A specialist maker of arm prostheses supplies fitting workshops, which need a myoelectric arm and hand for men who have lost the left hand below the elbow. The wearer steers it with two forearm muscles. He must hold a cup between thumb and fingertips, a key or plate between thumb and the side of the index finger, turn the hand under power, and set the wrist bent or straight by hand. He wears it all day under a coat sleeve, among dust, crumbs and splashes, but takes it off to bathe. If power fails it must not drop what it holds, yet he must be able to free himself with the other hand. Worn outer parts are changed at the workshop.

The maker has a fitting room with lamination and thermoforming, and a general machine shop. It buys from casting, sheet-metal, moulding, additive, gear, spring and electronics suppliers.

| Need | Target or limit |
|---|---|
| Volume | 250 a year |
| Stump (reference wearer) | 74 mm across the condyles, 67 x 63 mm at the muscles; ends 180 mm short of the wrist's bending axis |
| Muscle electrodes, as stocked | two, 27 x 18 x 9.5 mm |
| Grip, thumb against fingertips | 70 N |
| Grip, thumb against side of index | 60 N |
| Carried in the hand | 2 kg |
| Opening, tip to tip | at least 100 mm |
| Closing time | at most 0.6 s |
| Powered rotation | 140° each way, with 0.5 kg held 200 mm off the axis |
| Wrist, lockable | 65° flexion, 40° extension |
| Palm | at most 95 mm across the knuckles, 55 mm thick beside the thumb's ball |
| Forearm, widest | 100 mm |
| Mass | at most 1,250 g |
| Supply | 11.1 V nominal; 12 h with 500 grips |
| Electrical safety | IEC 60601-1 |

# The design

**What the grips ask of the joints**

The fingertip grip sets the main drive. Index and middle finger share 70 N. At 80 mm from the knuckle each needs 35 N x 80 mm = 2.8 Nm. In that grip the thumb's pad lies 82 mm from its closing axis, so it needs 5.7 Nm. The side grip is a different case: 60 N pushes the index finger sideways 67 mm from its knuckle, which is 4 Nm across the hinge. The carried 2 kg loads the wrist and everything behind it. Rotation needs 0.5 kg x 9.81 x 0.2 m, or 1 Nm.

**One motor for five digits**

A motor in each finger is the obvious alternative. Closing a finger 37° in 0.42 s at 2.8 Nm takes about 4 W, and a 10 mm gearmotor that fits in a finger gives 1.5 W. I therefore put one flat 30 W motor, 43 mm across, in the palm with its axis out of the palm. It drives a flat 100:1 strain-wave set.

A worm would hold the grip without current. Self-locking costs at least half the power, though, and at 100:1 the full grip's 4.3 Nm at the crank would then need 86 mNm from a 55 mNm motor. The strain-wave set loses about a third and needs 62 mNm, and a permanent-magnet brake inside the rotor does the holding: 0.045 Nm x 100 = 4.5 Nm.

**A crank that closes both ways**

The crank has a 5 mm throw and starts at dead centre with the hand open. Turning it 125° either way draws a sliding yoke back 7.9 mm, which swings the fingers 37° on their 12.5 mm levers. A second pin, 118° round the crank, pulls the thumb. One direction therefore gives the fingertip grip and the other the side grip, with different timing of thumb and fingers.

At full fingertip grip the two finger links pull about 490 N on a 4.1 mm arm, 2.0 Nm. The thumb's link pulls about 500 N on a 4.5 mm arm, another 2.3 Nm. The sum of 4.3 Nm is above the drive's rated 3.8 Nm, so the last of the grip and the friction are paid for out of the half-second peak of 6.2 Nm.

The links of index and middle finger are TPU round a steel cable loop. They are stiff in tension but buckle under a knock, which spares the gearing. If one finger alone stops the yoke at mid-stroke, its link sees 6.2 Nm / 5 mm = 1,240 N. The cable breaks at 1,950 N, which peak torque could pass only in the crank's first 40° from the open hand; there the motor's current must be held lower. Bent round its 4.2 mm bush the loop may break a quarter sooner: it must be pulled on it before the limit is set. The 1,240 N bend the yoke's 4.2 mm post to about 340 MPa, and the 1,500 N that the current limit is to allow toward the ends of the stroke bend it to about 410 MPa, so the yoke is 7075-T6, which yields near 500 MPa. Ring and little finger follow through springs and wrap round the object with little force.

For the side grip, index and middle finger run between bronze washers 10 mm across, in brackets located by two dowels each.

**A thumb that changes grip but does not slip**

A 10 mm gearmotor inside the thumb swings it between its two positions through a worm and a bronze sector. It only positions the thumb, at 0.35 Nm. The worm's lead angle of 4.8° locks it against the side grip, 60 N x 41 mm = 2.5 Nm in the position I load; I estimate up to 3.7 Nm elsewhere. In the fingertip grip the gearbox stands on a horn of the steel rocker, so that load bypasses the teeth.

**180 mm between stump and wrist**

A battery outside the socket would spare length. But a 19 mm pack on the outside makes a hump under the coat sleeve. So the parts stand in line: coupling, rotator, then a 70 mm three-cell pack ending just ahead of the inner socket's dome.

A rotator motor on the forearm's axis would block the way for supply and data. I set a 16 mm gearmotor 14.5 mm to one side. It drives a hollow spindle at 41:17, and a coaxial rotary contact passes through the middle. The motor's 0.65 Nm becomes 1.57 Nm before losses, rated 1.5 Nm. A tolerance ring slips at 2.2 Nm if the hand is wrenched. The price of a short rotator is a bearing span of only 8 mm: with the forearm level, 2 kg in the hand puts about 280 N on the front bearing and 260 N on the rear one.

**A wrist that locks and lets go**

The wrist hinge has eight notches from 45° extension to 75° flexion. A flat hardened pin enters a steel sector of 15 mm radius. With 2 kg in the hand and the hand's own weight it carries about 140 N. A push-push latch keeps the wrist unlocked when the wearer wants it free, and a spring then centres it. Two side buttons, pressed together, release the hand from the forearm. They sit apart from the lock button so that one is not taken for the other.

**Skins over moving joints**

Silicone closes the hand: a palm shell 1.8 mm thick, bellows at wrist and thumb, and a folded sleeve at each finger's root. The shell's rim is squeezed 0.25 mm in a groove of the back panel. An aluminium guard over the crank backs the palm's skin.

**Making 250 left arms**

Both sockets follow one wearer's scan, so they are sintered in PA12, with walls of 2 and 1.8 mm. Smaller hard plastics are sintered too, since 250 a year does not carry injection tools for them. Frames, brackets and housings are milled from 7075-T6, with mating bearing seats bored in one set-up or clocked to a common bore. Shafts and most gears are 42CrMo4; the bushes, the worm's sector and the thumb motor's pinion are phosphor bronze. Gear blanks need run-out for the hob. The silicone parts get simple press moulds, and the hollow skins must stretch off a mandrel. Covers of nylon-cored digits cure at 60 °C to spare the core.

Motors, brake, reducer, rolling bearings, cells, electrodes, rotary contact and screws are bought.

**Wires and boards**

One board lies under the back panel, the other beside the battery. Four wires cross the wrist close to its hinge. The thumb's six wires are held by a clip and then cross both thumb axes in a slack loop. The rotator's leads are long enough to be plugged in outside the socket and then coil up ahead of the battery.

**Assembly and service**

The drive is built into the palm frame first, then yoke, fingers, thumb, guard and wrist. Board, skins and panel follow. The forearm takes rotator, battery pack and inner socket in turn, and the hand latches on last. With the palm shell off, the index or little finger comes off with one clip and one link screw; the finger beside it follows once the outer one's bracket is off too. The thumb's body comes off with one screw under the bellows, and the battery unsnaps once the inner socket is out.

**Verdict on each target**

- Volume: met; no process needs more than 250 a year.
- Stump and electrodes: met for the reference wearer: the cup's room is 74 mm across the condyles, 67 x 63 mm at the muscles, and ends 179 mm from the wrist's axis; every other wearer needs new sockets.
- Steering with two muscles: not shown. How two signals choose between both grips and rotation must still be laid down.
- Grip, 70 N and 60 N: to be tested. The 70 N ask 4.3 Nm before friction, above the rated torque but within the 6.2 Nm peak.
- 2 kg carried: to be tested. I estimate that play between the sockets lets the hand sink up to 2.5 mm.
- Opening: about 120 mm estimated; to be tested.
- Closing: to be tested. 125° at 300°/s is 0.42 s, which leaves 0.18 s for acceleration. The current limit near the open hand takes about 0.08 s of that: I estimate the rotor's inertia at 0.05 kgm² at the crank, so 1.5 Nm need 0.13 s for the first 14° instead of 0.05 s. All this is at 12 V; at 9.9 V, the least that closes the hand, 0.42 s become 0.51 s, so the run must be worked out there.
- Rotation: met with the wrist straight, 160° each way against 140° and 1.5 Nm against 1 Nm; bent, the hand's own weight must still be added.
- Wrist: met, 75° and 45° against 65° and 40°.
- Palm: met, 82.5 mm and 49 mm against 95 and 55 mm.
- Forearm: met, 89 mm against 100 mm.
- Mass: not shown. The budget is 1,032 g; a sum over the pieces comes nearer 1,130 g, which leaves 120 g of the 1,250 g for the clear outer glove that is not drawn and must be weighed.
- Supply: 11.1 V met. Two boards at about 35 mA each for 12 h take 0.84 Ah and 500 grips about 0.3 Ah, out of 1.5 Ah; to be tested.
- Dust, crumbs, splashes and IEC 60601-1: to be tested. The 0.3 mm gap between the turning wrist cuff and the rotator needs a seal first.
- Power failure: to be tested. The brake's 4.5 Nm stand against 4.3 Nm at full grip with the pads meeting. A cup stops the crank where its arms are longer, 5 and 6.7 mm at most: 490 N x 5 mm + 500 N x 6.7 mm = 5.8 Nm. There the brake could slip, but only until the grip has eased to 70 N x 4.5 / 5.8 = 54 N. Held from both sides with that, 2 kg need a friction of only 0.18, which silicone exceeds. How far the brake slips, and whether the other hand can prise the fingers open against it, must still be tried. The side buttons free the wearer from the hand without current.

Some weak spots stay open. No finger senses force. If the thumb alone is blocked, peak torque could pull 6.2 Nm / 4.5 mm, about 1.4 kN, through its 3 mm stud at full grip. The pull acts 2 mm above the seat: 1,400 N x 2 mm / 2.65 mm³ = 1,060 MPa, while 42CrMo4 yields near 900 MPa. The stud must be thicker, or its limit well under 1.2 kN. Near the open hand the arms on the crank are shorter and the pulls on stud and cables higher, so the current limit must follow the crank's angle. The hand board reads the rotor and is to allow no more torque than pulls 1.5 kN through one cable, or less if the pull test asks for it, or 1.4 kN through a thicker stud, whichever comes first: 30° from the open hand that is 1,500 N x 2.5 mm = 3.8 Nm. In the first 14° it leaves 1.5 Nm, so that the crank can start. The pulls could pass those figures there, but the yoke moves only 0.15 mm, which the silicone pads take up. The limit must still be proven over the whole stroke. The model does not yet contain it: its grip drive has the flat peak of 6.2 Nm.

design.py (build123d, millimetres) builds the pieces and their assembly, and ends with product, the parts list, where each made piece names the folder of its shop programs. Its other words: bodies: what moves as one, the first standing still; joins: how the copies of a body hold; joints: a tree, each at 0 in the pose drawn; stops: copies that meet at the end of a range; loops: pins that close a linkage; couples: gears, screws, belts and cables; springs: their two ends; order: each copy with the way it comes from, and how far; show: about six seconds of the product at work; stands: false if it is held, hung or bolted down; mounted: what a wall, door or bench holds; bends: pressed aside as the other moves; yearly: how many are made in a year; spec: the ratings, loads, sizes and flows of such a product; lead: screwed in along its way; aside: pushed off its place meanwhile; drives: what moves each axis; tools: tool points with their payload; unit: two parts of one bought reducer or screw; harnesses: wires and cables with their ends, holds and runs, cut to length. Part 1 of 5:

FILE: design.py
"""Left below-elbow myoelectric prosthesis: socket, powered rotator, locking wrist and a hand with two drives."""
import functools
import math
from bisect import bisect
from collections import namedtuple
from itertools import accumulate

from build123d import *


# ---- Arm frame: origin on the wrist hinge, X to the fingers, Y to the thumb, Z out of the palm
ARM_HEIGHT, ARM_ROLL = 64.5, 30
ARM = Pos(0, 0, ARM_HEIGHT) * Rot(-ARM_ROLL, 0, 0) * Location(Plane((0, 0, 0), (-1, 0, 0), (0, 1, 0)))
AXIAL = Location(Plane.YZ)  # for pieces whose own z runs along the forearm
FLIP = Rot(180, 0, 0)
X, Y, Z = Vector(1, 0, 0), Vector(0, 1, 0), Vector(0, 0, 1)
CUT = Mode.SUBTRACT

# ---- Fits
PRESS, BEARING_PRESS, RUN, SIDE_PLAY, LEAD_IN, SHAFT_FLAT = 0.02, 0.01, 0.03, 0.05, 0.3, 0.25
DOWEL, DOWEL_HOLE = (2, 6), 2.02  # ISO 8734, set with retaining compound
PITCH = {1.6: 0.35, 2: 0.4, 2.5: 0.45, 3: 0.5, 4: 0.7, 6: 1}  # ISO 261 coarse
CLEAR = {1.6: 1.8, 2: 2.2, 2.5: 2.7, 3: 3.4}
SUNK_HEAD = {2: 4.48, 2.5: 5.6, 3: 6.72}  # ISO 10642

# ---- Socket. Rows: x, y from, y to, z from, z to, fullness
SOCKET_END, SOCKET_WALL = -33, 2
SOCKET_ROWS = [(-274, -19, 50, -48, 40, 2.1), (-235, -29, 52, -49, 40, 2.1), (-205, -35, 52, -49, 39.5, 2.1), (-175, -38, 49, -46, 37, 2.1),
               (-140, -37, 45, -41, 34, 2.1), (-105, -35, 40, -34, 31, 2.1), (-70, -32.5, 35, -28, 27, 2.1), (SOCKET_END, -30.2, 30.5, -22.3, 22.3, 2.05)]
TRIM_LINE = [(-207, 62), (-214, 50), (-224, 37), (-237, 29), (-251, 24.5), (-261, 18), (-262, 7), (-254, -6), (-244, -19), (-235, -40)]
CUP_TRIM = [(-213, 62), (-220, 50), (-230, 40.5), (-243, 36.5), (-261, 34.5), (-272, 29), (-272, 17), (-267, 5), (-258, -8), (-248, -21), (-240, -40)]
BRIM_GAP, BRIM, BRIM_INSET, BRIM_ROUND = 0.3, 1.2, 1, 0.7
CUP_WALL, CUP_DOME, CUP_Z = 1.8, 18, -5
# For a man's elbow of 74 across the condyles: x, y from, y to, half width, fullness. The two free wings spring apart as it goes in
CUP_ROWS = [(x, y0, y1, CUP_Z - half, CUP_Z + half, n) for x, y0, y1, half, n in (
    (-282, -19, 54, 40, 2.3), (-262, -20, 51, 37.3, 2.2), (-244, -23.5, 48.5, 38.8, 2), (-226, -24.5, 47.5, 36.3, 2.1), (-207, -24.5, 46.5, 33.5, 2.5), (-177, -24, 44, 31.5, 2.5))]
WING_PAD, WING_PAD_AT, WING_GAP = (16, 4), (-261.5, 17), 68  # foam pads above the condyles hold the arm on
SOCKET_CENTRE = (12, -7)
# x, angle from Y toward Z, radius of the inner socket's pad, radius of the screw's seat
RIM_SCREWS = [(-197, -2, 37, 39.2), (-214, -46, 38, 40.4)]
SIDE_SCREWS = [(-229, *place) for place in ((-122, 38, 41.9), (115, 42, 46.1))]  # one on each side of the elbow
SOCKET_SCREWS = RIM_SCREWS + SIDE_SCREWS
SIDE_WASHER = (3.2, 11, 0.8)
SOCKET_BOSS = (10, 0.8)  # diameter, and the chamfer that leads the inner socket's pads in
PORT_X, PORT_ANGLE, PORT_SKEW, PORT_SEAT, PORT_SIZE, PORT_NECK = -146.5, -14, 20, 30.2, (28, 14, 8.5), (21, 9.5, 3)
PORT_HOLES = {"jack": (4.5, 8), "button": (-6, 7)}  # along the port, diameter
ELECTRODE, ELECTRODE_AT, ELECTRODE_FACES, ELECTRODE_TILT = (27, 18, 9.5), (-208, 11), (-33.7, 23.7), 4  # they lie along the cup's wall
MOUNT_WALL, MOUNT_FROM, MOUNT_FLANGE, MOUNT_LIP = 1.5, 3, (1, 2), (1.5, 1.2)  # flange and lip: width, thickness
MOUNT_RAMP = [(1.9, 3), (5.9, 11)]  # height, margin: floors the mount's groove and leads the skin onto the electrode
BATTERY, BATTERY_AT = (56, 19, 70), (3.5, 3, -103)  # three 18650 cells; centre of its front face
CRADLE_WALL, CRADLE_FRONT, CRADLE_LONG, CRADLE_SCREWS = 1.2, 2, 62, (18, -27)
CONTROLLER, CONTROLLER_AT, CONTROLLER_HOLES = (53, 38, 1), (-138, 3.5, -11.8), [(-14, 10.5), (14, -10.5)]
LID_WALL, LID_ROOM, LID_SCREW_SEAT, CONTROLLER_BOSS, TAPPING_PILOT, TAPPING_CLEAR = 1, 4.6, -1.1, 4.5, 1.7, 2.5
BATTERY_CATCH, BATTERY_BARB, BATTERY_PAD, PAD_SQUEEZE = 12, 0.75, (12, 2), 0.4
BEEPER_AT, SOUND_HOLE = (8.8, 13.3), 4

# ---- Rotator, along the forearm
OVAL_END, OVAL_SIDE = (12, 16), (16, 36)  # centre and radius of the four arcs of the 56 x 40 adapter oval
RING_FROM, RING_TO, RING_WALL = -46, -35.5, 5.2
RING_SCREWS = [(25.2, 0), (0, 17.2), (-25.2, 0), (0, -17.2)]
RING_FLUTES, RING_FLUTE = [(9, 19.5), (21.5, 13.7)], 3.4
HOUSING_BACK, MOTOR_PLATE = -53.5, 2.5
PLATE_SCREWS, PLATE_DOWELS = [(-18.5, 0), (12, 10.1), (12, -10.1)], [(-13, 8.5), (-13, -8.5)]
HOME_AT, HOME_SWITCH, HOME_MAGNET = (-16.5, -6), (3, 24), (3, 2)
SPINDLE_BEARING, SPINDLE_BEARINGS, SPINDLE_BORE, SPINDLE_SHOULDER = (17, 26, 5), (-38, -46), 8, 19  # 6803
SPUR_MODULE, WHEEL_TEETH, PINION_TEETH, SPUR_FROM, SPUR_WIDE = 0.5, 41, 17, -52.5, 5.5
CLUTCH, CLUTCH_STRIP, CLUTCH_WAVES, CLUTCH_SQUEEZE, WHEEL_HUB = (13.5, 15, 5), 0.2, 16, 0.08, 17  # tolerance ring: shaft, bore, width
SPUR_CENTRES = SPUR_MODULE * (WHEEL_TEETH + PINION_TEETH) / 2
TURN_MOTOR, TURN_SHAFT, TURN_PILOT, TURN_SCREWS = (16, 42), 4, 6, 6
COUPLING_BACK, COUPLING_FACE, COUPLING_LIP, COUPLING_CIRCLE, COUPLING_SPIGOT = -32.6, -29, 1.3, 6.25, -34.8
CONTACT_PIN, CONTACT_BODY, JACK_LONG = 3.5, 7, 13

# ---- Wrist
FORK_FACE, FORK_SIZE, FORK_CORNER, FORK_FLANGE, FORK_BASE, FORK_BEAM = -12.5, (42, 34), 11, 1.2, 5, 5.5
EAR_IN, EAR_R = 17, 5.5
WRIST_PIN, WRIST_BUSH, SHORT_AXLE, LONG_AXLE = 4, (6, 7.5), 13, 26
FLEXION_STOPS = (-45, -30, -15, 0, 20, 40, 60, 75)
LOCK_R, LOCK_THICK, LOCK_ROOT, LOCK_NOTCH, STOP_R = 15, 5, 12.9, 2.1, 8
LOCK_PIN, LOCK_TIP, LOCK_Y = (5, 2, 7.6), 13.5, 13.7  # width, thickness, length
LOCK_SLOT, LOCK_ROOM = LOCK_PIN[1] + SIDE_PLAY, LOCK_R + 0.3
PLUNGER, PLUNGER_FLOOR, LOCK_X, LOCK_BACK, LOCK_TRAVEL, LOCK_LATCHED = 5, 4.2, -19, 10.3, 6, 4.5
LOCK_ARM, LOCK_BUTTON, LOCK_GUIDE, LOCK_BOSS = (27.05, 28.9), (10.5, 31), 16, 24.5  # y from and to; diameter and top; length of its pin; foot of the plunger's boss
LOCK_SPRING, LOCK_SPRING_SEATS = (8.5, 0.6, 14.5), (20, 30)  # outside, wire, free length
LATCH_WIRE, LATCH_AT, LATCH_Z, LATCH_ROOT, LATCH_TIP, LATCH_BEND = 1, (-18.5, -11), -7.1, (24.2, 26.9), 4.1, 1.5
# The latch's heart cam, as (travel of the button, sway of the wire's tip)
HEART, HEART_TOOTH, HEART_BITE, HEART_DEEP = [(0.8, -0.4), (3.6, 3.2), (4.9, 4), (5, 0.45)], (5.6, 2.2), 1.6, 3
HEART_ROOM = [(-1, -2.1), (7, -2.1), (7, 1.7), HEART_TOOTH, (7, 2.7), (7, 7), (3, 7), (-1, 1.5)]
RELEASE_X, RELEASE_BACK, RELEASE_TRAVEL, HOOK_Y, HOOK, HOOK_HEAD = -24.8, 12.5, 1.8, 17, 3, 6
BUTTON, BUTTON_BACK, BUTTON_STEM = (11, 5.4, 2.4), 25.6, 3
BUTTON_SPRING = (4.5, 0.5, 13)
COUPLING_DOWELS = [(0, 11.5), (0, -14)]  # unequal, so that the hand goes on one way round only
BRIDGE_X, BRIDGE_Z, BRIDGE_SCREWS, LOCK_DOWEL = (7.5, 14.5), (-6, 0), [(11, -12), (11, -2), (11, 4.5)], (11, -3)
CENTRING_WIRE, CENTRING_R, CENTRING_COILS, CENTRING_PITCH, CENTRING_LEG, CENTRING_PRELOAD = 1.8, 6.2, 9, 1.9, 13, 62
# The spring's legs cross and lie on the two front edges of the fork's beam
CENTRING_SLANT = math.degrees(math.asin((CENTRING_R + CENTRING_WIRE / 2) / math.hypot(FORK_FACE, FORK_BEAM)) + math.atan(FORK_BEAM / -FORK_FACE))
CENTRING_TURNS = CENTRING_COILS - (90 - CENTRING_SLANT) / 180
CENTRING_PIN_R = (CENTRING_R + CENTRING_WIRE / 2 + DOWEL[0] / 2) / math.sin(math.radians(CENTRING_SLANT))

# ---- Main drive, out of the palm
DRIVE = Vector(42, -7, 0)
FRAME_Z, FRAME_R, SHELF_TOP, WEB_Z, WEB_BORE, LOBE_R, LOBE = (-6, 8.5), 27, -3, (-0.5, 2.5), 38, 28, 3
CAN_EARS, RING_EAR = (90, 210, 330), 270
KNUCKLE_BEAM = [(52, -28), (58.5, -33), (58.5, -42), (65.5, -42), (65.5, -29), (71, -27), (71, -14.5), (74, -11.5), (74, 27.5), (67, 27.5), (62, 13), (52, 13)]
BEAM_STEP = (70, 7.3)  # from this x on, the beam is this low, under the links
THUMB_SHELF = [(16.5, 0), (16.5, 21.5), (32, 35.5), (39, 30), (48, 25), (70, 24), (70, 0)]
TONGUE_Y = (-15, 9.4)
STATOR, STATOR_Z, CAN_WALL, CAN_FLOOR, CAN_FLANGE = (43, 27), (-13.6, -5.6), 1, (-15.2, -14), 1.2
ROTOR_RING, ROTOR_Z, ROTOR_WEB, ROTOR_SCREW_R = (26.4, 22.4), (-12.6, -6.6), (-7, -5), 8.5
ROTOR_BEARING, ROTOR_BEARINGS, ROTOR_FLOAT = (4, 7, 2.5), (-13.3, 3.5), 0.4  # MR74; the lower one is bonded in, the upper one floats
SENSOR_MAGNET, CARRIER, CARRIER_FLOOR, CARRIER_STEM = (4, 2), (5.4, 2.2), 0.9, (2, 2.5)  # diameter, length
BRAKE, BRAKE_GAP, BRAKE_SCREW_R = (19, 9.4, 5.5), 0.1, 7.3
SPLINE, SPLINE_Z, SPLINE_SCREW_R, FLEX_CUP, FLEX_TOP, FLEX_PILOT, FLEX_SCREW_R = 50, (-5, -0.5), 22, 35.6, 6, 11, 9  # size 14 strain-wave set
CRANK_BEARING = (40, 51, 5)  # crossed rollers
CRANK_TOP, CRANK_THROW, CRANK_PIN, CRANK_SQUARE, CRANK_ANGLE = 9.3, 5, 9.5, 7.4, 105
CRANK_WASHER = (4.3, 9, 0.8)  # ISO 7089 M4
CRANK_RANGE, CRANK_SHUT = (-133, 133), (-125, 125)  # from the open hand, for opposed grip and side grip: the limits, and where the pads meet
THUMB_THROW, THUMB_LEAD, THUMB_CRANK_Z, BALL_Z = 6.7, 118, (12.4, 14.9), 17.6
BALL_JOINT = (3, 8, 4, 2.5, 6)  # bore, outside, width of ball, width of ring, ball
SLIDE_RING, YOKE_Z, BLOCK = 1, (9.55, 12.05), 12
GUIDES, GUIDE, GUIDE_HEAD, GUIDE_SPIGOT = [(13, -7), (66.5, 9.3)], 6.2, (8.5, 1), (5, 4)  # head and spigot: diameter, length
YOKE_CORNERS = [(5, -15), (23, -15), (30, -22), (41, -23.5), (47.2, -30), (47.2, -41.8), (54.8, -41.8), (54.8, -32), (60.2, -25), (60.2, -16), (63.4, -10),
                (63.4, 22.8), (55, 22.8), (46, 9), (30, 8), (23, 1), (5, 1)]
WISHBONE_BOW, WISHBONE_NECK, WISHBONE_BLEND, WISHBONE_FORK = (11, 4.7), 3.8, 4, (8, 4.8)
GUARD_POSTS, GUARD_CORNERS = [(26, -11.5), (52, 6.5), (41, -22)], [(26, 5), (52, -14)]
GUARD_R, GUARD_FOOT_R, GUARD_ARM, GUARD_ROOF = 2.5, 3.2, 4, (20.7, 22)
BOARD_Z, BOARD_THICK, BOARD_X, BOARD_Y, BOARD_CORNER = -16.6, 1, (28, 64.5), (-21.5, 25.5), 5
BOARD_SCREWS = [(48.3, 11.7), (55.3, -2.2)]

# ---- Fingers. Knuckle, fan about X, chord length, girth
FINGERS = {"index": ((83, 20, 0), 4, 90, 1), "middle": ((83, -2.5, 0), 0, 93, 1), "ring": ((80, -22, 1.5), -2, 82, 0.93), "little": ((74.5, -39, 1.5), -4, 65, 0.84)}
DRIVEN, FOLLOWING = ("index", "middle"), ("ring", "little")
CHORD_ANGLE, FINGER_LENGTH, SEAM_GAP, FINGER_SEAMS = 70, 93, 0.5, {"index": 42.5, "middle": 44, "ring": 39, "little": 36}
SLEEVE_FLARE = {"index": 3.3, "middle": 3.3, "ring": 4, "little": 4.8}
SLEEVE_WALL, SLEEVE_FOLD, SLEEVE_PITCH, SLEEVE_BEAD = 0.7, 2.8, 4.8, 0.7  # the folds lie on the palm's side
COVER_NECK = (18, -9, 3, 5.8, 4)  # where the cover of a metal core begins under its sleeve: x, y from, y to, half width, fullness
FINGER_ROWS = [(2, -8.5, 8, -8.5, 8.5, 2.4), (14, -13.5, 6.5, -9, 9, 2.4), (28, -16.5, 1.5, -8.5, 8.5, 2.3), (43, -20.5, -1.5, -9.3, 9.3, 2.3),
               (56, -18.5, -2, -9, 9, 2.3), (70, -15.5, 0, -8.7, 8.7, 2.3), (80, -12, 2.5, -8.2, 8.2, 2.2), (87, -8.3, 3.6, -6.8, 6.8, 2.1), (91, -5, 3.2, -4.5, 4.5, 2),
               (92.6, -2.4, 2, -2.3, 2.3, 2), (93, -0.7, 0.9, -0.8, 0.8, 2)]
CORE_NECK, CORE_LINE = (14.5, -1, 3.6), [(29, -7.4, 5.3), (43, -11.5, 4.5), (67, -8.7, 3.8), (85, -2.5, 2.8)]  # x, y, radius
KNUCKLE_RANGE = [-30, 11]
CORE_THICK, CORE_ROOT, CORE_WINDOW, CORE_KEY = 8, 5, 4.5, 2
FOLLOWER_ROOT, FOLLOWER_NECK, NECK_BEVEL = 6.3, (15, -1.3, 5.9), 1.3  # the nylon cores of ring and little finger are solid and deeper at the root
LEVER, LEVER_ANGLE, LEVER_R, LINK_SLOT = 12.5, 31, 3.3, (13.2, 3.5, 2.3)  # slot: length, width, floor
PIN, BUSH, SOFT_MOUNT = 3, 4.2, 6.5
BRACKET_BACK, BRACKET_BASE, THRUST_WASHER, HEEL = 9, 2.4, (10, 0.5), (-1, -6.3)
PIN_HEAD, PIN_END, PIN_CLIP = (5, 0.8), 1, (2.3, 6, 0.6)  # clip to DIN 6799: groove, outside, thickness
Bracket = namedtuple("Bracket", "wide gap cheek span screws dowels")
DRIVEN_BRACKET = Bracket(16, CORE_THICK + 2 * THRUST_WASHER[1] + 0.15, 5, (-4.5, 5.9), [(-1.8, 2), (3.2, -2)], [(-2.5, -3), (3.9, 3)])
FOLLOWER_BRACKET = Bracket(13, CORE_THICK + 0.4, 5.5, (-6.3, 5.9), [(-1.8, 0), (3.2, 0)], [])
BRACKETS = {finger: DRIVEN_BRACKET if finger in DRIVEN else FOLLOWER_BRACKET for finger in FINGERS}
LINK, LINK_Z, LINK_RIM, LINK_WIDE, LINK_BORE, LINK_CABLE = 21, 13.8, 1.55, 3, 3.1, 1.2
LINK_POST, POST_BUSH = 4.2, 5.4
STUD_HEAD = (4.4, 0.7)
EYE_R, EYE_THICK, EYE_REACH, EYE_SHANK, FOLLOWER = 2.9, 2.6, 5.5, 2, (6.2, 0.7)

# ---- Thumb
CLOSING_ANGLE, CLOSING_OFFSET, CLOSING_Z, ROCKER_LEAN = 42, 34.5, 5, 21
CLOSING_RANGE, SWIVEL_RANGE, WISHBONE_RANGE = [-40, 17], [-2, 26], [-37, 21]
PILLOW, PILLOW_R, PILLOW_SCREWS, PILLOW_DOWELS = 21, 3.8, (7, 14), (2.2, 18.8)
ROCKER_EYE, ROCKER_THICK, ROCKER_LEDGE, ROCKER_HUB_R, ROCKER_WEB_R, ROCKER_HORN = 3.5, 7, (5, 10.1), 4.3, 14.5, 11.3
SWIVEL_AT, SWIVEL_BACK, SWIVEL, SWIVEL_LEVER, SMALL_PIN = 5.2, -1.5, 4.5, 13, 2
SWIVEL_JOURNAL, SWIVEL_BUSH, SWIVEL_FLANGE, SWIVEL_HEAD = 6, 7.2, (8.5, 0.7), (8.3, 1)  # flange and head: diameter, thickness
SWING_AT, SWING_PIN, SWING_ANGLE, SWING_RANGE = (16, 8.5), (4, 12), 29, (-17, 16)  # the opposed grip is made on the stop at -17, the side grip at 0
WORM_MODULE, SECTOR_TEETH, WORM_PITCH_D, WORM_LEAD_ANGLE, WORM_LONG, WORM_CENTRES = 0.8, 40, 9.6, 4.8, 8.9, 20.9
WORM_LEAD = math.pi * WORM_MODULE / math.cos(math.radians(WORM_LEAD_ANGLE))
SECTOR_Z, SECTOR_SPAN, SECTOR_THROAT, SECTOR_FOOT, SECTOR_ROOM = (-1.6, 3.4), (-31.5, 31.5), 5.5, 7, 35
SECTOR_R, SECTOR_GROOVE, SECTOR_SCREW, SECTOR_DOWELS = 17.1, (16.9, 2.5), (10.5, 0), [(11.3, 4.1), (11.3, -4.1)]  # groove: radius, width
WORM_Z = sum(SECTOR_Z) / 2
HELICAL_MODULE, HELICAL_TEETH, HELICAL_WIDE, HELICAL_CENTRES, HELICAL_ROOM = 0.4, 12, 3, 6.8, 8
GEARBOX_X, GEARBOX_Y, GEARBOX_Z, GEARBOX_CROTCH, CHEEK, CHEEK_R = 8, (16.2, 28.5), 5.8, 16.9, 5.8, 4.1
WORM_WINDOW, WORM_TAIL, WORM_CHAMFER = (10.2, 12), 2.4, 1.9
THUMB_MOTOR, THUMB_SHAFT, THUMB_MOTOR_X, THUMB_MOTOR_Y, COLLAR = (10, 31), 2.5, 10.2, 25.6, (12.4, 21)
COLLAR_KEY, THUMB_WALL, THUMB_CORE_FROM, THUMB_SCREW_AT = (0, -6.2, 2.4), 2, 5.6, 8.8  # the key's nose: x, y, radius
THUMB_MOTOR_Z = WORM_Z - HELICAL_CENTRES
THUMB_JOINT, THUMB_TIP, THUMB_COVER_FROM = Vector(51, 43, 40.5), Vector(99, 40, 78), 35
THUMB_ROWS = [(-15, -14, 14, -14, 14, 2), (6, -13.7, 13.7, -13.2, 13.2, 2), (19, -12.5, 12.5, -11.5, 11.5, 2.1), (32, -12, 12, -11, 11, 2.2),
              (44, -11, 11, -10.5, 8, 2.2), (53, -9, 9, -9, 5, 2.2), (59, -6, 6, -6.5, 2.2, 2.1), (61.4, -3, 3, -4.3, 0.2, 2), (62, -0.9, 0.9, -2.8, -1.4, 2)]

# ---- Electrics. Each plug's place along its edge of the board, and its nets from pin 1 on
VOLTS = 11.1
CLIP_Z, CLIP_REACH, CLIP_BORE = -11, 4.3, 1.9
HAND_PLUGS, CONTROLLER_PLUGS = {"J1": 2.7, "J2": -10.2, "J3": 14}, {"J1": -12.5, "J2": 0.5, "J3": -3.5, "J4": 8.5, "J5": -5, "J6": 5, "J7": -13.8}
PICO_LOCKS = {"Hand": ("J1", "J2"), "Controller": ("J1", "J3")}  # the other plugs are JST SH
BUS_NETS, MAIN_NETS = ["VDRIVE", "GND", "CANH", "CANL"], ["U", "V", "W", "VDRIVE", "BRAKE"]
BATTERY_NETS, PORT_NETS = ["PACK", "NTC", "GND"], ["CHARGE", "GND", "BUTTON", "GND", "LED", "GND"]
HOME_NETS = ["+3V3", "HOME", "GND"]

# ---- Soft shell of the hand, closed by bellows and sleeves at every joint; the clear cosmetic glove over it is left off
SHELL_WALL, PANEL_WALL, CUFF_LIP = 1.8, 1.1, 1.4
PANEL_RIM, PANEL_SQUEEZE, PANEL_SKIRT, PANEL_LIP = 2.4, 0.25, 1, (1.2, 0.9)  # the shell's rim, squeezed in the panel's groove; lip: width, thickness
CUFF_END, RIB_START, RIB_PITCH, RIBS, PALM_START = -32.7, -17, 4.8, 5, 11
RIB_DEPTH, RIB_GATHER = 1, 2.2  # at the sides, and how much deeper on palm and back, where the folds open as the wrist bends
CUFF, WRIST_TOP = (-30.5, 31.5, 22.8), (-31.7, 36.7, 22.8)  # y from, y to, half height
PALM_ROWS = [(PALM_START, -31.5, 36.5, -22.5, 22.5, (2, 2), 0), (22, -36.5, 39, -23.5, 24.8, (2.5, 2.6), 0), (36, -42, 39, -24, 25, (3.8, 3.2), 0),
             (50, -46, 37, -24, 24.6, (5.5, 3.5), 0), (59, -46.5, 34.5, -24, 24, (5.5, 3.7), 0), (76, -46, 33, -23.5, 22, (5.5, 3.7), 0)]
PALM_END = dict(end=(13, "flat"))
# The knuckles, across the hand. Rows: y, z from, z to, x from, x to, fullness, widest line
KNUCKLE_ROWS = [(-50, -12, 20.5, 55, 87, 2.6, 72), (-30.5, -14, 21, 58, 88.5, 2.6, 74), (-22, -15.8, 21, 60, 93, 2.5, 77), (-12, -16.5, 21, 62, 93.5, 2.5, 79),
                (-2.5, -17.3, 21, 62, 96.5, 2.5, 80), (9, -16.5, 21, 62, 94, 2.5, 80), (19, -16, 21, 62, 96, 2.5, 80), (32.5, -15.3, 20.5, 62, 96, 2.5, 80)]
KNUCKLE_ENDS = dict(start=(10, "dome"), end=(10, "dome"), at=Plane.YZ)
PANEL_CORNERS, PANEL_ROUND, PANEL_SIDE_R, PANEL_LEDGE = [(16.5, -16), (30, -23.5), (67, -25.5), (67, 28.2), (32, 29), (16.5, 21)], 4, 180, 2
PANEL_SCREWS = [(61.5, 21, 5), (36, 23, 5), (61, -8.5, 8), (39, -18, 8)]  # x, y, length
PANEL_SCREW_TIP, PANEL_BOSS = -14.1, 5.2
THENAR, THENAR_R = Vector(34, 24, 10), 22.9
BOOT_LINE = [(5, 23.2), (9.5, 22.8), (13.5, 21.9), (17.5, 20.9), (21.5, 19.9), (25.5, 18.7), (29.5, 17.3), (33.5, 15.8), (39, 14.4)]  # along the thumb's root, mean radius
BOOT_WALL, BOOT_FOLD, BOOT_CUFF, BOOT_STRETCH = 0.7, 1, 0.9, 0.4


# ---- Places
def polar(r, angle, centre=(0, 0)):
    x, y, *_ = centre
    return x + r * math.cos(math.radians(angle)), y + r * math.sin(math.radians(angle))


def point(frame, *p):
    return (frame * Pos(*p)).position


def heading(frame, v):
    return point(frame, v) - frame.position


def facing(at, way):
    """A frame at that point with its z along that way."""
    return Location(Plane(at, z_dir=way))


def knuckle_frame(finger):
    """On the knuckle: x to the fingertips of the flat hand, y out of the palm, z along the hinge."""
    at, fan, _, _ = FINGERS[finger]
    return Pos(*at) * Rot(fan + 90, 0, 0)


def finger_frame(finger):
    return knuckle_frame(finger) * Rot(0, 0, CHORD_ANGLE)


def link_pin(finger):
    return point(finger_frame(finger), *polar(LEVER, LEVER_ANGLE))


def link_frame(finger):
    """On the yoke's stud, x toward the finger; each end of the link takes half of the fan."""
    pin = link_pin(finger)
    return Pos(pin.X - LINK, pin.Y, LINK_Z) * Rot(FINGERS[finger][1] / 2, 0, 0)


def socket_frame(x, angle, r):
    """On the socket's wall, z outward."""
    out = Vector(0, *polar(1, angle))
    return Location(Plane(Vector(x, *SOCKET_CENTRE) + out * r, X, out))


CLOSING_WAY = Vector(polar(1, CLOSING_ANGLE - 90))
PILLOW_AT = Location(Plane(DRIVE - CLOSING_WAY * CLOSING_OFFSET + Z * CLOSING_Z, Vector(polar(1, CLOSING_ANGLE)), CLOSING_WAY))
ROCKER = PILLOW_AT * Rot(ROCKER_LEAN, 0, 0)
THUMB = ROCKER * Pos(*SWING_AT) * Rot(0, 0, -SWING_ANGLE)
SECTOR = THUMB * Pos(0, 0, WORM_Z) * Rot(0, 0, 90)
WORM = THUMB * Location(Plane((0, WORM_CENTRES, WORM_Z), -Y, X))
THUMB_DRIVE = Location(Plane((THUMB_MOTOR_X, THUMB_MOTOR_Y, THUMB_MOTOR_Z), Z, Y))  # on the motor's face, z to the thumb's tip
THUMB_AXIS = (THUMB_TIP - THUMB_JOINT).normalized()
THUMB_SKIN = Location(Plane(THUMB_JOINT, THUMB_AXIS, Y - THUMB_AXIS * THUMB_AXIS.Y))
BOOT = facing(THENAR, THUMB_JOINT - THENAR)
CRANK = Pos(DRIVE) * Rot(0, 0, CRANK_ANGLE)
THUMB_PIN = polar(THUMB_THROW, THUMB_LEAD)
BALL_AT, SWIVEL_PIN = point(CRANK, *THUMB_PIN, BALL_Z), point(ROCKER, SWIVEL_AT, SWIVEL_LEVER, SWIVEL_BACK)
WISHBONE_LONG = (SWIVEL_PIN - BALL_AT).length
WISHBONE_PIN_WAY = heading(ROCKER, Y).cross(SWIVEL_PIN - BALL_AT).normalized()
WISHBONE = Location(Plane(BALL_AT, SWIVEL_PIN - BALL_AT, (SWIVEL_PIN - BALL_AT).cross(WISHBONE_PIN_WAY)))
SWIVEL_FRAME = Location(Plane(point(ROCKER, SWIVEL_AT, 0, SWIVEL_BACK), WISHBONE_PIN_WAY, heading(ROCKER, Y)))
BLOCK_AT = point(CRANK, CRANK_THROW, 0, 0)
YOKE_TRAVEL = [polar(CRANK_THROW, CRANK_RANGE[1], DRIVE)[0] - BLOCK_AT.X - 0.1, DRIVE.X + CRANK_THROW - BLOCK_AT.X + 0.2]
LINK_DROP = round(LINK_Z - link_pin("middle").Z, 2)
PORT = socket_frame(PORT_X, PORT_ANGLE, PORT_SEAT) * Rot(0, 6, 0) * Rot(0, 0, -PORT_SKEW)
ELECTRODES = [Pos(*ELECTRODE_AT, z) * turn * Rot(0, ELECTRODE_TILT, 0) for z, turn in zip(ELECTRODE_FACES, (FLIP, Location()))]
WING_SEATS = [facing((*WING_PAD_AT, CUP_Z + side * WING_GAP / 2), Z * -side) for side in (-1, 1)]
CRADLE = AXIAL * Pos(*BATTERY_AT)
PAD_SEAT = CRADLE * Pos(6, -1, PAD_SQUEEZE - BATTERY[2] - BATTERY_PAD[1])
CONTROLLER_FRAME = Pos(*CONTROLLER_AT) * FLIP
CENTRING = Rot(0, CENTRING_SLANT + 90, 0) * Location(Plane((0, -CENTRING_TURNS * CENTRING_PITCH / 2, 0), X, Y))
WRIST_AXIS = facing((0, 0, 0), Y)
LOCK_SECTOR = Pos(0, EAR_IN, 0) * Rot(90, 0, 0)
HAND_BOARD = Pos(0, 0, BOARD_Z) * FLIP

# ---- Holes: mouth, way in, diameter, depth, how it is made, diameter of its lead-in or countersink, whether it comes out
Bore = namedtuple("Bore", "at way d depth kind sink through")


def drilled(at, way, d, depth, sink=0, through=True):
    return Bore(Vector(at), way, d, depth, "drill", sink, through)


def reamed(at, way, d, depth, through=True, lead_in=LEAD_IN):
    return Bore(Vector(at), way, round(d, 2), depth, "ream", lead_in and d + 2 * lead_in, through)


def tapped(at, way, d, depth, through=False):
    return Bore(Vector(at), way, d, depth, "tap", 0, through)


def countersunk(at, way, screw, depth):
    return drilled(at, way, CLEAR[screw], depth, SUNK_HEAD[screw])


def pilot(hole):
    """Diameter and full depth of the drill that goes first."""
    if hole.kind == "tap":
        return round(hole.d - PITCH[hole.d], 2), hole.depth + 2 * PITCH[hole.d]
    return (round(hole.d - 0.2, 1), hole.depth + 0.6) if hole.kind == "ream" else (hole.d, hole.depth)


def cut_holes(holes):
    for hole in holes:
        d, deep = pilot(hole)
        r, mouth = hole.d / 2, max(hole.sink - hole.d, 0) / 2
        line = [(0, 0), *([(r + mouth, 0)] if mouth else []), (r, mouth), (r, hole.depth)]
        if not hole.through and d < hole.d:
            line += [(d / 2, hole.depth), (d / 2, deep)]
        spin(line + [(0, hole.depth if hole.through else deep + 0.18 * d)], facing(hole.at, hole.way), CUT)


def threads(holes):
    return [{"male": False, "d": h.d, "pitch": PITCH[h.d], "from": list(h.at), "to": list(h.at + h.way * h.depth)} for h in holes if h.kind == "tap"]


# ---- Features
def spin(line, at=Location(), mode=Mode.ADD):
    """Revolves a closed line of (radius, z)."""
    face = Face(Wire.make_polygon([(r, 0, z) for r, z in line]))
    revolve(at * face, Axis(at.position, heading(at, Z)), mode=mode)


def pad(sketch, start, end, plane=Plane.XY, mode=Mode.ADD):
    """Extrudes a sketch between two heights over a plane."""
    extrude([plane.offset(start) * face for face in sketch.faces()], end - start, plane.z_dir, mode=mode)


def rod(d, start, end, at=Location(), mode=Mode.ADD):
    add(at * Solid.make_cylinder(d / 2, end - start, Plane.XY.offset(start)), mode=mode)


def sleeve_line(bore, d, start, end, edge=0.2):
    return [(bore / 2, start), (d / 2 - edge, start), (d / 2, start + edge), (d / 2, end - edge), (d / 2 - edge, end), (bore / 2, end)]


def ring_line(bore, d, start, end):
    return [(bore / 2, start), (d / 2, start), (d / 2, end), (bore / 2, end)]


def turned(line, holes=()):
    with BuildPart() as piece:
        spin(line)
        cut_holes(holes)
    return piece.part


def web(a, b):
    """Two circles (x, y, radius) and what lies between their tangents."""
    way = math.degrees(math.atan2(b[1] - a[1], b[0] - a[0]))
    side = math.degrees(math.acos((a[2] - b[2]) / math.dist(a[:2], b[:2])))
    near, far = ([polar(c[2], way + turn, c) for turn in turns] for c, turns in ((a, (side, 180, -side)), (b, (-side, 0, side))))
    return Face(Wire([Edge.make_three_point_arc(*near), Edge.make_line(near[2], far[0]), Edge.make_three_point_arc(*far), Edge.make_line(far[2], near[0])]))


def outline(corners, radius=0):
    if sum(a[0] * b[1] - b[0] * a[1] for a, b in zip(corners, [*corners[1:], corners[0]])) < 0:
        corners = corners[::-1]
    face = Face(Wire.make_polygon(corners))
    return face.fillet_2d(radius, face.vertices()) if radius else face


def oval(grow=0.0):
    """The adapter's flat oval, of four arcs."""
    (end, small), (side, large) = OVAL_END, OVAL_SIDE
    meet = math.degrees(math.atan2(side, end))
    arcs = [((end, 0), small, 0, meet), ((0, -side), large, 90, 90 - meet), ((-end, 0), small, 180, meet), ((0, side), large, 270, 90 - meet)]
    return Face(Wire([Edge.make_three_point_arc(*(polar(r + grow, mid + k * half, c) for k in (-1, 0, 1))) for c, r, mid, half in arcs]))


def tip_diameter(module, teeth, helix=0):
    return module * (teeth / math.cos(math.radians(helix)) + 2)


BACKLASH = 0.06


def tooth_face(module, teeth, helix, z, span=None, shift=0.0, tip=None):
    """Involute teeth of 20 degrees at that height, a tooth on x at z = 0. span: only the teeth between these two angles; shift: how far the hob stands off."""
    slant = math.cos(math.radians(helix))
    pitch, pressure = module * teeth / slant / 2, math.atan(math.tan(math.radians(20)) / slant)
    base, root, tip = pitch * math.cos(pressure), pitch - 1.25 * module + shift, tip or pitch + module
    involute = lambda angle: math.tan(angle) - angle
    thick = math.pi / 2 / teeth + (shift * math.tan(pressure) - BACKLASH / 2) / pitch
    half = lambda r: math.degrees(thick + involute(pressure) - involute(math.acos(min(base / r, 1))))
    low, step, edges = base if base > root + 0.05 else root, 360 / teeth, []
    flank = (low, (low + tip) / 2, tip)
    first, last = span or (-step / 2, 360 - step / 2)
    for at in (first + step * (k + 0.5) for k in range(round((last - first) / step))):
        edges.append(Edge.make_three_point_arc(*(polar(tip, at + k * half(tip)) for k in (-1, 0, 1))))
        for side in (-1, 1):
            edges.append(Edge.make_three_point_arc(*(polar(r, at + side * half(r)) for r in flank)))
            edges.append(Edge.make_line(polar(root, at + side * half(low)), polar(root, at + side * step / 2)))
            if low > root:
                edges.append(Edge.make_line(polar(root, at + side * half(low)), polar(low, at + side * half(low))))
    if span:
        edges += [Edge.make_line((0, 0), polar(root, angle)) for angle in span]
    return Pos(0, 0, z) * Rot(0, 0, twist(module, teeth, helix, z)) * Face(Wire.combine(edges)[0])


def twist(module, teeth, helix, along):
    return math.degrees(2 * along * math.sin(math.radians(helix)) / module / teeth)


def gear(module, teeth, wide, helix=0):
    face = tooth_face(module, teeth, helix, -wide / 2)
    return Solid.extrude_linear_with_rotation(face, (0, 0, -wide / 2), (0, 0, wide), twist(module, teeth, helix, wide)) if helix else Solid.extrude(face, Z * wide)


# ---- Sculpted bodies
def section(x, y0, y1, z0, z1, n, mid, slope, side):
    """The outline across X at x: y0 to y1 wide at height mid, z0 to z1 high. n: 2 an ellipse, 3 full, 6 nearly square; (above, below) if they differ. Both halves lean in from mid by slope, the draft."""
    y, half, edges = (y0 + y1) / 2, (y1 - y0) / 2, []
    for high, power in zip((z1 - mid, z0 - mid), n if isinstance(n, tuple) else (n, n)):
        if abs(high) < 1e-6:
            edges.append(Edge.make_line((x, y1, mid), (x, y0, mid)))
            continue
        lean = min(slope * abs(high), 0.6 * half)
        turns = [k * math.pi / 400 for k in range(401)]
        rise = [abs(math.sin(t)) ** (2 / power) if 0 < k < 400 else 0 for k, t in enumerate(turns)]
        fine = [complex(y + (half - lean * r) * math.copysign(abs(math.cos(t)) ** (2 / power), math.cos(t)), mid + high * r) for t, r in zip(turns, rise)]
        run = [0, *accumulate(abs(b - a) for a, b in zip(fine, fine[1:]))]
        spots = [(bisect(run, s := run[-1] * k / 12) - 1, s) for k in range(1, 12)]
        points = [fine[0], *(fine[i] + (fine[i + 1] - fine[i]) * ((s - run[i]) / (run[i + 1] - run[i])) for i, s in spots), fine[-1]]
        ways = [Vector(0, -lean, way * high).normalized() * (run[-1] / 12) for way in (1, -1)]
        edges.append(Edge.make_spline([Vector(x, p.real, p.imag) for p in points], ways, parameters=list(range(13)), scale=False))
    return Wire([edges[side < 0], Edge.make_line((x, y0, mid), (x, y1, mid))] if side else edges)


def rounded(s, depth, how):
    """Rows that close the end s over depth: a "dome", a barrel about "y" or "z" (which narrows at its tip, for draft), or "flat" with an edge of that radius."""
    x, y0, y1, z0, z1, n, mid = s
    y, out = (y0 + y1) / 2, []
    for f in (0.12, 0.2, 0.3, 0.4, 0.5, 0.6, 0.7, 0.8, 0.87, 0.93, 0.97, 0.99, 1):
        fy, fz = {"dome": (f, f), "y": (1, f), "z": (f, 1 - (1 - f) ** 4 * 1.3), "flat": (1, 1)}[how]
        edge = abs(depth) * (1 - f) * (how == "flat")
        out.append((x + depth * (1 - math.sqrt(1 - f * f)), y + (y0 - y) * fy + edge, y + (y1 - y) * fy - edge, mid + (z0 - mid) * fz + edge, mid + (z1 - mid) * fz - edge, n, mid))
    return out


def even(rows):
    """Rows at even steps, on curves that pass through the given ones and never overshoot them: a loft through uneven sections bulges."""
    flat = [(*r[:5], *(r[5] if isinstance(r[5], tuple) else (r[5], r[5])), r[6]) for r in rows]
    steps = [math.hypot(b[0] - a[0], max(abs(v - u) for u, v in zip(a[1:5], b[1:5]))) for a, b in zip(flat, flat[1:])]
    rates = [[(v - u) / h for u, v in zip(a, b)] for a, b, h in zip(flat, flat[1:], steps)]
    slopes = [rates[0], *([2 * p * q / (p + q) if p * q > 0 else 0 for p, q in zip(a, b)] for a, b in zip(rates, rates[1:])), rates[-1]]
    out, count = [], min(max(round(sum(steps) / min(steps) / 2), 14), 36)
    for i in range(count):
        s, k = i * sum(steps) / (count - 1), 0
        while k < len(steps) - 1 and s > steps[k]:
            s, k = s - steps[k], k + 1
        t, h = s / steps[k], steps[k]
        r = [(1 + 2 * t) * (1 - t) ** 2 * a + t * (1 - t) ** 2 * h * p + t * t * (3 - 2 * t) * b + t * t * (t - 1) * h * q for a, b, p, q in zip(flat[k], flat[k + 1], slopes[k], slopes[k + 1])]
        out.append((*r[:5], (r[5], r[6]), r[7]))
    return out


def laid(rows, wall, start, end, past):
    rows = [(*r[:5], r[5] if len(r) > 5 else 2.5, r[6] if len(r) > 6 else (r[3] + r[4]) / 2) for r in rows]
    if wall:
        slope = lambda k, i: (rows[min(k + 1, len(rows) - 1)][i] - rows[max(k - 1, 0)][i]) / (rows[min(k + 1, len(rows) - 1)][0] - rows[max(k - 1, 0)][0])
        rows = [(r[0], *(r[i] + wall * math.hypot(1, slope(k, i)) * (1 if i % 2 else -1) for i in range(1, 5)), *r[5:]) for k, r in enumerate(rows)]
    for way, how in ((1, start), (-1, end)):
        first, rest = (rows[0], rows[1:]) if way > 0 else (rows[-1], rows[-2::-1])
        first = (first[0] + way * (wall if how else -past * bool(wall)), *first[1:])
        rows = ((rounded(first, way * max(how[0] - wall, 1), how[1]) if how else [first]) + rest)[::way]
    return even(rows)


def body(rows, wall=0.0, start=None, end=None, side=0, past=1.0, draft=1.5, at=Plane.XY):
    """A smooth solid along X through rows (x, y0, y1, z0, z1, n, mid); n and mid may be left off; mid = z0 (a flat bottom) is for solid bodies with square or dome ends only.
    start, end: (depth, "dome", "y", "z" or "flat") closes that end inside the first or last x, round or with an edge radius, and the next row lies further in than depth; None cuts it square and leaves it open.
    With wall: the room inside, which runs past an open end. side: 1 or -1 gives only what lies above or below mid; a room then reaches 1 past it, so that a half shell is the one less the other. at: where X, Y and Z lie."""
    rows = [(*r[:6], r[6] - side * bool(wall)) for r in laid(rows, wall, start, end, past)]
    near = [(rows[max(k - 1, 0)], rows[min(k + 1, len(rows) - 1)]) for k in range(len(rows))]
    steep = [min(math.hypot(1, max(abs(b[1] - a[1]), abs(b[2] - a[2])) / (b[0] - a[0])), 4) for a, b in near]
    return Solid.make_loft([at * section(*r, math.tan(math.radians(draft)) * s, side) for r, s in zip(rows, steep)])


@functools.cache
def socket_body(wall=0):
    return body(SOCKET_ROWS, wall, draft=0)


@functools.cache
def cup_body(wall=0):
    return body(CUP_ROWS, wall, end=(CUP_DOME, "dome"), draft=0)


def past_trim(corners=TRIM_LINE, shift=0.0):
    """All that lies beyond a trim line, toward the elbow."""
    trim = Edge.make_spline([Vector(x, y, -80) for x, y in corners])
    line = [trim @ (k / 24) + (trim % (k / 24)).cross(Z) * shift for k in range(25)]
    back = [line[-1], Vector(-320, line[-1].Y, -80), Vector(-320, line[0].Y, -80), line[0]]
    return Solid.extrude(Face(Wire([Edge.make_spline(line), *(Edge.make_line(a, b) for a, b in zip(back, back[1:]))])), Z * 160)


# ---- Socket
def make_outer_socket():
    with BuildPart() as room:
        add(socket_body(SOCKET_WALL))
        pad(oval(20), RING_FROM - 1.5, 0, Plane.YZ, CUT)
        for y in CRADLE_SCREWS:  # lugs for the battery cradle
            pad(web((0, y, 3), (0, y * 1.8, 5)), CRADLE_FRONT, CRADLE_FRONT + 7, Plane(CRADLE), CUT)
        for x, angle, inner, _ in SOCKET_SCREWS:
            spin(sleeve_line(0, SOCKET_BOSS[0], 0, 20, SOCKET_BOSS[1]), socket_frame(x, angle, inner), CUT)
        with BuildSketch(Plane(PORT).offset(-2)):
            SlotOverall(PORT_SIZE[0] + 4, PORT_SIZE[1] + 4)
        extrude(amount=10, mode=CUT)
    with BuildPart() as piece:
        add(socket_body())
        add(room.part, mode=CUT)
        add(past_trim(), mode=CUT)
        pad(oval(0.15), RING_FROM, 0, Plane.YZ, CUT)
        pad(oval(-2), RING_FROM - 3, 0, Plane.YZ, CUT)
        for y in CRADLE_SCREWS:
            rod(TAPPING_PILOT, 0, CRADLE_FRONT + 7, CRADLE * Pos(0, y), CUT)
        for screws, face in ((RIM_SCREWS, 6.5), (SIDE_SCREWS, SIDE_WASHER[1] + 0.4)):
            for x, angle, inner, seat in screws:
                rod(CLEAR[3], -1, 20, socket_frame(x, angle, inner), CUT)
                rod(face, 0, 10, socket_frame(x, angle, seat), CUT)
        with BuildSketch(Plane(PORT)):
            SlotOverall(PORT_SIZE[0] + 0.4, PORT_SIZE[1] + 0.4)
        extrude(amount=10, mode=CUT)
        with BuildSketch(Plane(PORT)):
            SlotOverall(PORT_NECK[0] + 0.4, PORT_NECK[1] + 0.4)
        extrude(amount=-6, mode=CUT)
    return piece.part


def electrode_outline(grow):
    return RectangleRounded(ELECTRODE[0] + 2 * grow, ELECTRODE[1] + 2 * grow, 2 + grow, mode=Mode.PRIVATE)


MOUNT_RIM = MOUNT_WALL + MOUNT_FLANGE[0]
MOUNT_TOP = ELECTRODE[2] + MOUNT_LIP[1]


def make_inner_socket():
    groove_top = MOUNT_FROM + MOUNT_FLANGE[1]
    frame, groove, neck, window = (electrode_outline(grow) for grow in (MOUNT_RIM + 1.2, MOUNT_RIM, MOUNT_WALL - 0.2, 0.4))
    ramp = Solid.make_loft([Pos(0, 0, z) * electrode_outline(grow).wire() for z, grow in MOUNT_RAMP], ruled=True)
    with BuildPart() as piece:
        add(socket_body(BRIM_INSET))  # a thin brim, which closes the gap to the outer socket and slides over its edge
        add(past_trim(shift=BRIM_GAP), mode=Mode.INTERSECT)
        add(past_trim(shift=BRIM_GAP + BRIM), mode=CUT)
        add(cup_body())
        add(past_trim(CUP_TRIM), mode=CUT)
        for x, angle, inner, _ in SOCKET_SCREWS:
            spin([(0, 0), (3.4, 0), (7, -6), (0, -6)], socket_frame(x, angle, inner))
        rod(BATTERY_PAD[0] + 1, -9, 0, PAD_SEAT)  # backs the battery through its rubber pad
        for at in ELECTRODES:  # frames for the electrodes
            pad(frame, -2, groove_top + 1.2, Plane(at))
        add(cup_body(CUP_WALL), mode=CUT)
        fillet(max(piece.faces().filter_by(GeomType.EXTRUSION), key=lambda face: -face.bounding_box().min.X).edges(), BRIM_ROUND)
        for at in WING_SEATS:
            add(at * Solid.make_cylinder(WING_PAD[0] / 2 + 0.3, 5, Plane.XY.offset(-5)) & cup_body(CUP_WALL / 2))
        for at in ELECTRODES:
            add(at * ramp & cup_body(CUP_WALL / 2))
            pad(window, -4, MOUNT_FROM, Plane(at), CUT)
            pad(groove, MOUNT_FROM, groove_top, Plane(at), CUT)
            pad(neck, groove_top, MOUNT_TOP, Plane(at), CUT)
        for x, angle, inner, _ in SOCKET_SCREWS:
            rod(4, -10, 0, socket_frame(x, angle, inner), CUT)
    return piece.part


def make_electrode_mount():
    """Its flange sits in the socket's groove, and its lip behind the electrode keeps that on the skin."""
    flange, wall, room, window = (electrode_outline(grow) for grow in (MOUNT_RIM - 0.1, MOUNT_WALL, -0.1, -MOUNT_LIP[0]))
    with BuildPart() as piece:
        pad(flange, MOUNT_FROM, MOUNT_FROM + MOUNT_FLANGE[1])
        pad(wall, MOUNT_FROM, MOUNT_TOP)
        pad(room, MOUNT_FROM, ELECTRODE[2], mode=CUT)
        pad(window, ELECTRODE[2], MOUNT_TOP, mode=CUT)
    return piece.part

def make_port_housing():
    with BuildPart() as piece:
        with BuildSketch():
            SlotOverall(*PORT_SIZE[:2])
        extrude(amount=PORT_SIZE[2])
        fillet(piece.edges().group_by(Axis.Z)[-1], 2.8)
        with BuildSketch():
            SlotOverall(*PORT_NECK[:2])
        extrude(amount=-PORT_NECK[2])
        for x, d in PORT_HOLES.values():
            rod(d + 0.2, 1, PORT_SIZE[2], Pos(x, 0), CUT)
            rod(d - 1.6, -PORT_NECK[2], 1, Pos(x, 0), CUT)
    return piece.part


def make_battery_cradle():
    wide, high, _ = (size + 0.4 for size in BATTERY)
    board = CRADLE.inverse() * CONTROLLER_FRAME
    with BuildPart() as piece:
        with BuildSketch(Plane.XY.offset(CRADLE_FRONT)):
            SlotOverall(wide + 2 * CRADLE_WALL, high + 2 * CRADLE_WALL)
        extrude(amount=-CRADLE_LONG - CRADLE_FRONT)
        for y in CRADLE_SCREWS:
            pad(web((0, 0, 9), (0, y, 3.5)), 0, CRADLE_FRONT)
            rod(TAPPING_CLEAR, 0, CRADLE_FRONT, Pos(0, y), CUT)
        for at in CONTROLLER_HOLES:  # screws go from inside, sunk well clear of the cells, through the controller into its lid
            rod(7, -CONTROLLER_BOSS, 0, board * Pos(*at))
            rod(TAPPING_CLEAR, LID_SCREW_SEAT, 0, board * Pos(*at), CUT)
            rod(4.7, -CONTROLLER_BOSS - CRADLE_WALL, LID_SCREW_SEAT, board * Pos(*at), CUT)
        inner, outer, barb, behind = high / 2, high / 2 + CRADLE_WALL, BATTERY[1] / 2 - BATTERY_BARB, -BATTERY[2] - 0.3
        tongue = [(inner, -CRADLE_LONG), (inner, behind), (barb, behind), (barb, behind - 0.8), (inner + 0.3, behind - 3), (outer, behind - 3), (outer, -CRADLE_LONG)]
        pad(outline(tongue), -BATTERY_CATCH / 2, BATTERY_CATCH / 2, Plane.YZ)  # lifted by a fingernail, it frees the battery
        with BuildSketch():
            SlotOverall(wide, high)
        extrude(amount=-CRADLE_LONG, mode=CUT)
        with BuildSketch(Plane.ZX):
            with Locations((-CRADLE_LONG / 2, 0)):
                RectangleRounded(CRADLE_LONG - 18, 30, 6)
        extrude(amount=high, mode=CUT)
    return piece.part


def make_controller_lid():
    long, wide, thick = CONTROLLER
    with BuildPart() as piece:
        with BuildSketch():
            RectangleRounded(long + 0.6 + 2 * LID_WALL, wide + 0.6 + 2 * LID_WALL, 3)
        extrude(amount=thick + LID_ROOM + LID_WALL)
        fillet(piece.edges().group_by(Axis.Z)[-1], 0.8)
        with BuildSketch():
            RectangleRounded(long + 0.6, wide + 0.6, 2)
            Rectangle(long + 10, wide - 4)  # open at the ends and one side for the plugs
            with Locations((-6, -wide / 2)):
                Rectangle(26, 6)
        extrude(amount=thick + LID_ROOM, mode=CUT)
        for at in CONTROLLER_HOLES:
            rod(5, thick, thick + LID_ROOM, Pos(*at))
            rod(TAPPING_PILOT, thick, thick + LID_ROOM + LID_WALL, Pos(*at), CUT)
        rod(SOUND_HOLE, thick, thick + LID_ROOM + LID_WALL, Pos(*BEEPER_AT), CUT)
    return piece.part


def make_controller_board():
    with BuildPart() as piece:
        with BuildSketch():
            RectangleRounded(*CONTROLLER[:2], 2)
            with Locations(*CONTROLLER_HOLES):
                Circle(TAPPING_CLEAR / 2, mode=CUT)
        extrude(amount=CONTROLLER[2])
    return piece.part


# ---- Shell of the hand: moulded as palm, wrist bellows and thumb bellows so that the cores draw out
@functools.cache
def palm_body(wall=0):
    return body(PALM_ROWS, wall, draft=0, **PALM_END)


def wrist_section(x, inset, gather=0):
    along = min(max((x - RIB_START + 6) / (PALM_START - RIB_START + 6), 0), 1)
    y0, y1, half = (a + (b - a) * along for a, b in zip(CUFF, WRIST_TOP))
    return Wire([Edge.make_ellipse((y1 - y0) / 2 - inset, half - inset - gather, Plane((x, (y0 + y1) / 2, 0), Y, X))])


def wrist_loft(*stations):
    return Solid.make_loft([wrist_section(*station) for station in stations])


NECK_FROM = RIB_START + RIBS * RIB_PITCH + 1


@functools.cache
def shell_body(wall=0):
    """Palm, knuckles and ball of the thumb as one solid; with wall, the room inside."""
    with BuildPart() as piece:
        add(palm_body(wall))
        add(body(KNUCKLE_ROWS, wall, draft=0, **KNUCKLE_ENDS))
        add(BOOT * Solid.make_sphere(THENAR_R - wall))
        if wall:
            pad(oval(30), 0, PALM_START + 1.5, Plane.YZ, CUT)
            add(panel_layer(-1.5, PANEL_RIM), mode=CUT)
        inset = SHELL_WALL + (1.2 if wall else 0)  # the neck that the bellows is bonded to
        add(wrist_loft((NECK_FROM - bool(wall), inset), (PALM_START + 2, inset - 0.2)))
    return piece.part


PANEL_SIDES = [RadiusArc(a, b, -PANEL_SIDE_R).edge() for a, b in zip(PANEL_CORNERS, PANEL_CORNERS[1:] + PANEL_CORNERS[:1])]


def panel_outline(inset=0.0):
    with BuildSketch(mode=Mode.PRIVATE) as panel:
        Circle(PANEL_SIDE_R)
        for side in PANEL_SIDES:
            with Locations(side.arc_center):
                Circle(PANEL_SIDE_R - inset, mode=Mode.INTERSECT)
        fillet(panel.vertices(), PANEL_ROUND - inset)
    return panel.face()


def boot_body(wall=0.0):
    """A skirt, six full folds and a cuff of two beads round the thumb's root, along z; with wall, the room inside. The folds open by over half their length."""
    off, line = BOOT_WALL / 2 - wall, [Vector(r, 0, z) for z, r in BOOT_LINE]
    first, last, edges = line[0] + X * (2 * off - wall), line[-1] + X * (off - 2 * wall), []
    for a, b in zip(line[1:-2], line[2:-1]):
        middle, swell = (a + b) / 2, Z * off
        edges += [Edge.make_three_point_arc(a - swell, (a + middle) / 2 + X * (BOOT_FOLD + off), middle + swell),
                  Edge.make_three_point_arc(middle + swell, (middle + b) / 2 - X * (BOOT_FOLD - off), b - swell)]
    neck = edges[-1] @ 1
    waist = (neck + last) / 2 + X * BOOT_CUFF
    edges += [Edge.make_line(neck, last)] if wall else [Edge.make_three_point_arc(a, (a + b) / 2 + X * BOOT_CUFF, b) for a, b in ((neck, waist), (waist, last))]
    ledge = [edges[0] @ 0 - X * wall] if wall else []  # the skirt keeps its wall up to the first fold
    back = [last, Z * last.Z, Z * first.Z, first, *ledge, edges[0] @ 0]
    return Solid.revolve(Face(Wire(edges + [Edge.make_line(a, b) for a, b in zip(back, back[1:])])), 360, Axis.Z)


@functools.cache
def shell_openings():
    """The ways out for the four fingers and the thumb, and the window under the back panel."""
    fingers = [finger_frame(finger) * sleeve_body(finger) for finger in FINGERS]
    thumb = BOOT * Solid.make_cone(BOOT_LINE[1][1] - 2, BOOT_LINE[-1][1] + 1, 28, Plane.XY.offset(6))
    return [*fingers, thumb, Solid.extrude(Pos(0, 0, -12) * panel_outline(PANEL_LEDGE), Z * -20)]


def panel_layer(inset, depth):
    """All that lies within the panel's outline, down to this depth under the back of the hand."""
    with BuildPart() as layer:
        pad(panel_outline(inset), -30, -10)
        add(palm_body(depth), mode=CUT)
    return layer.part
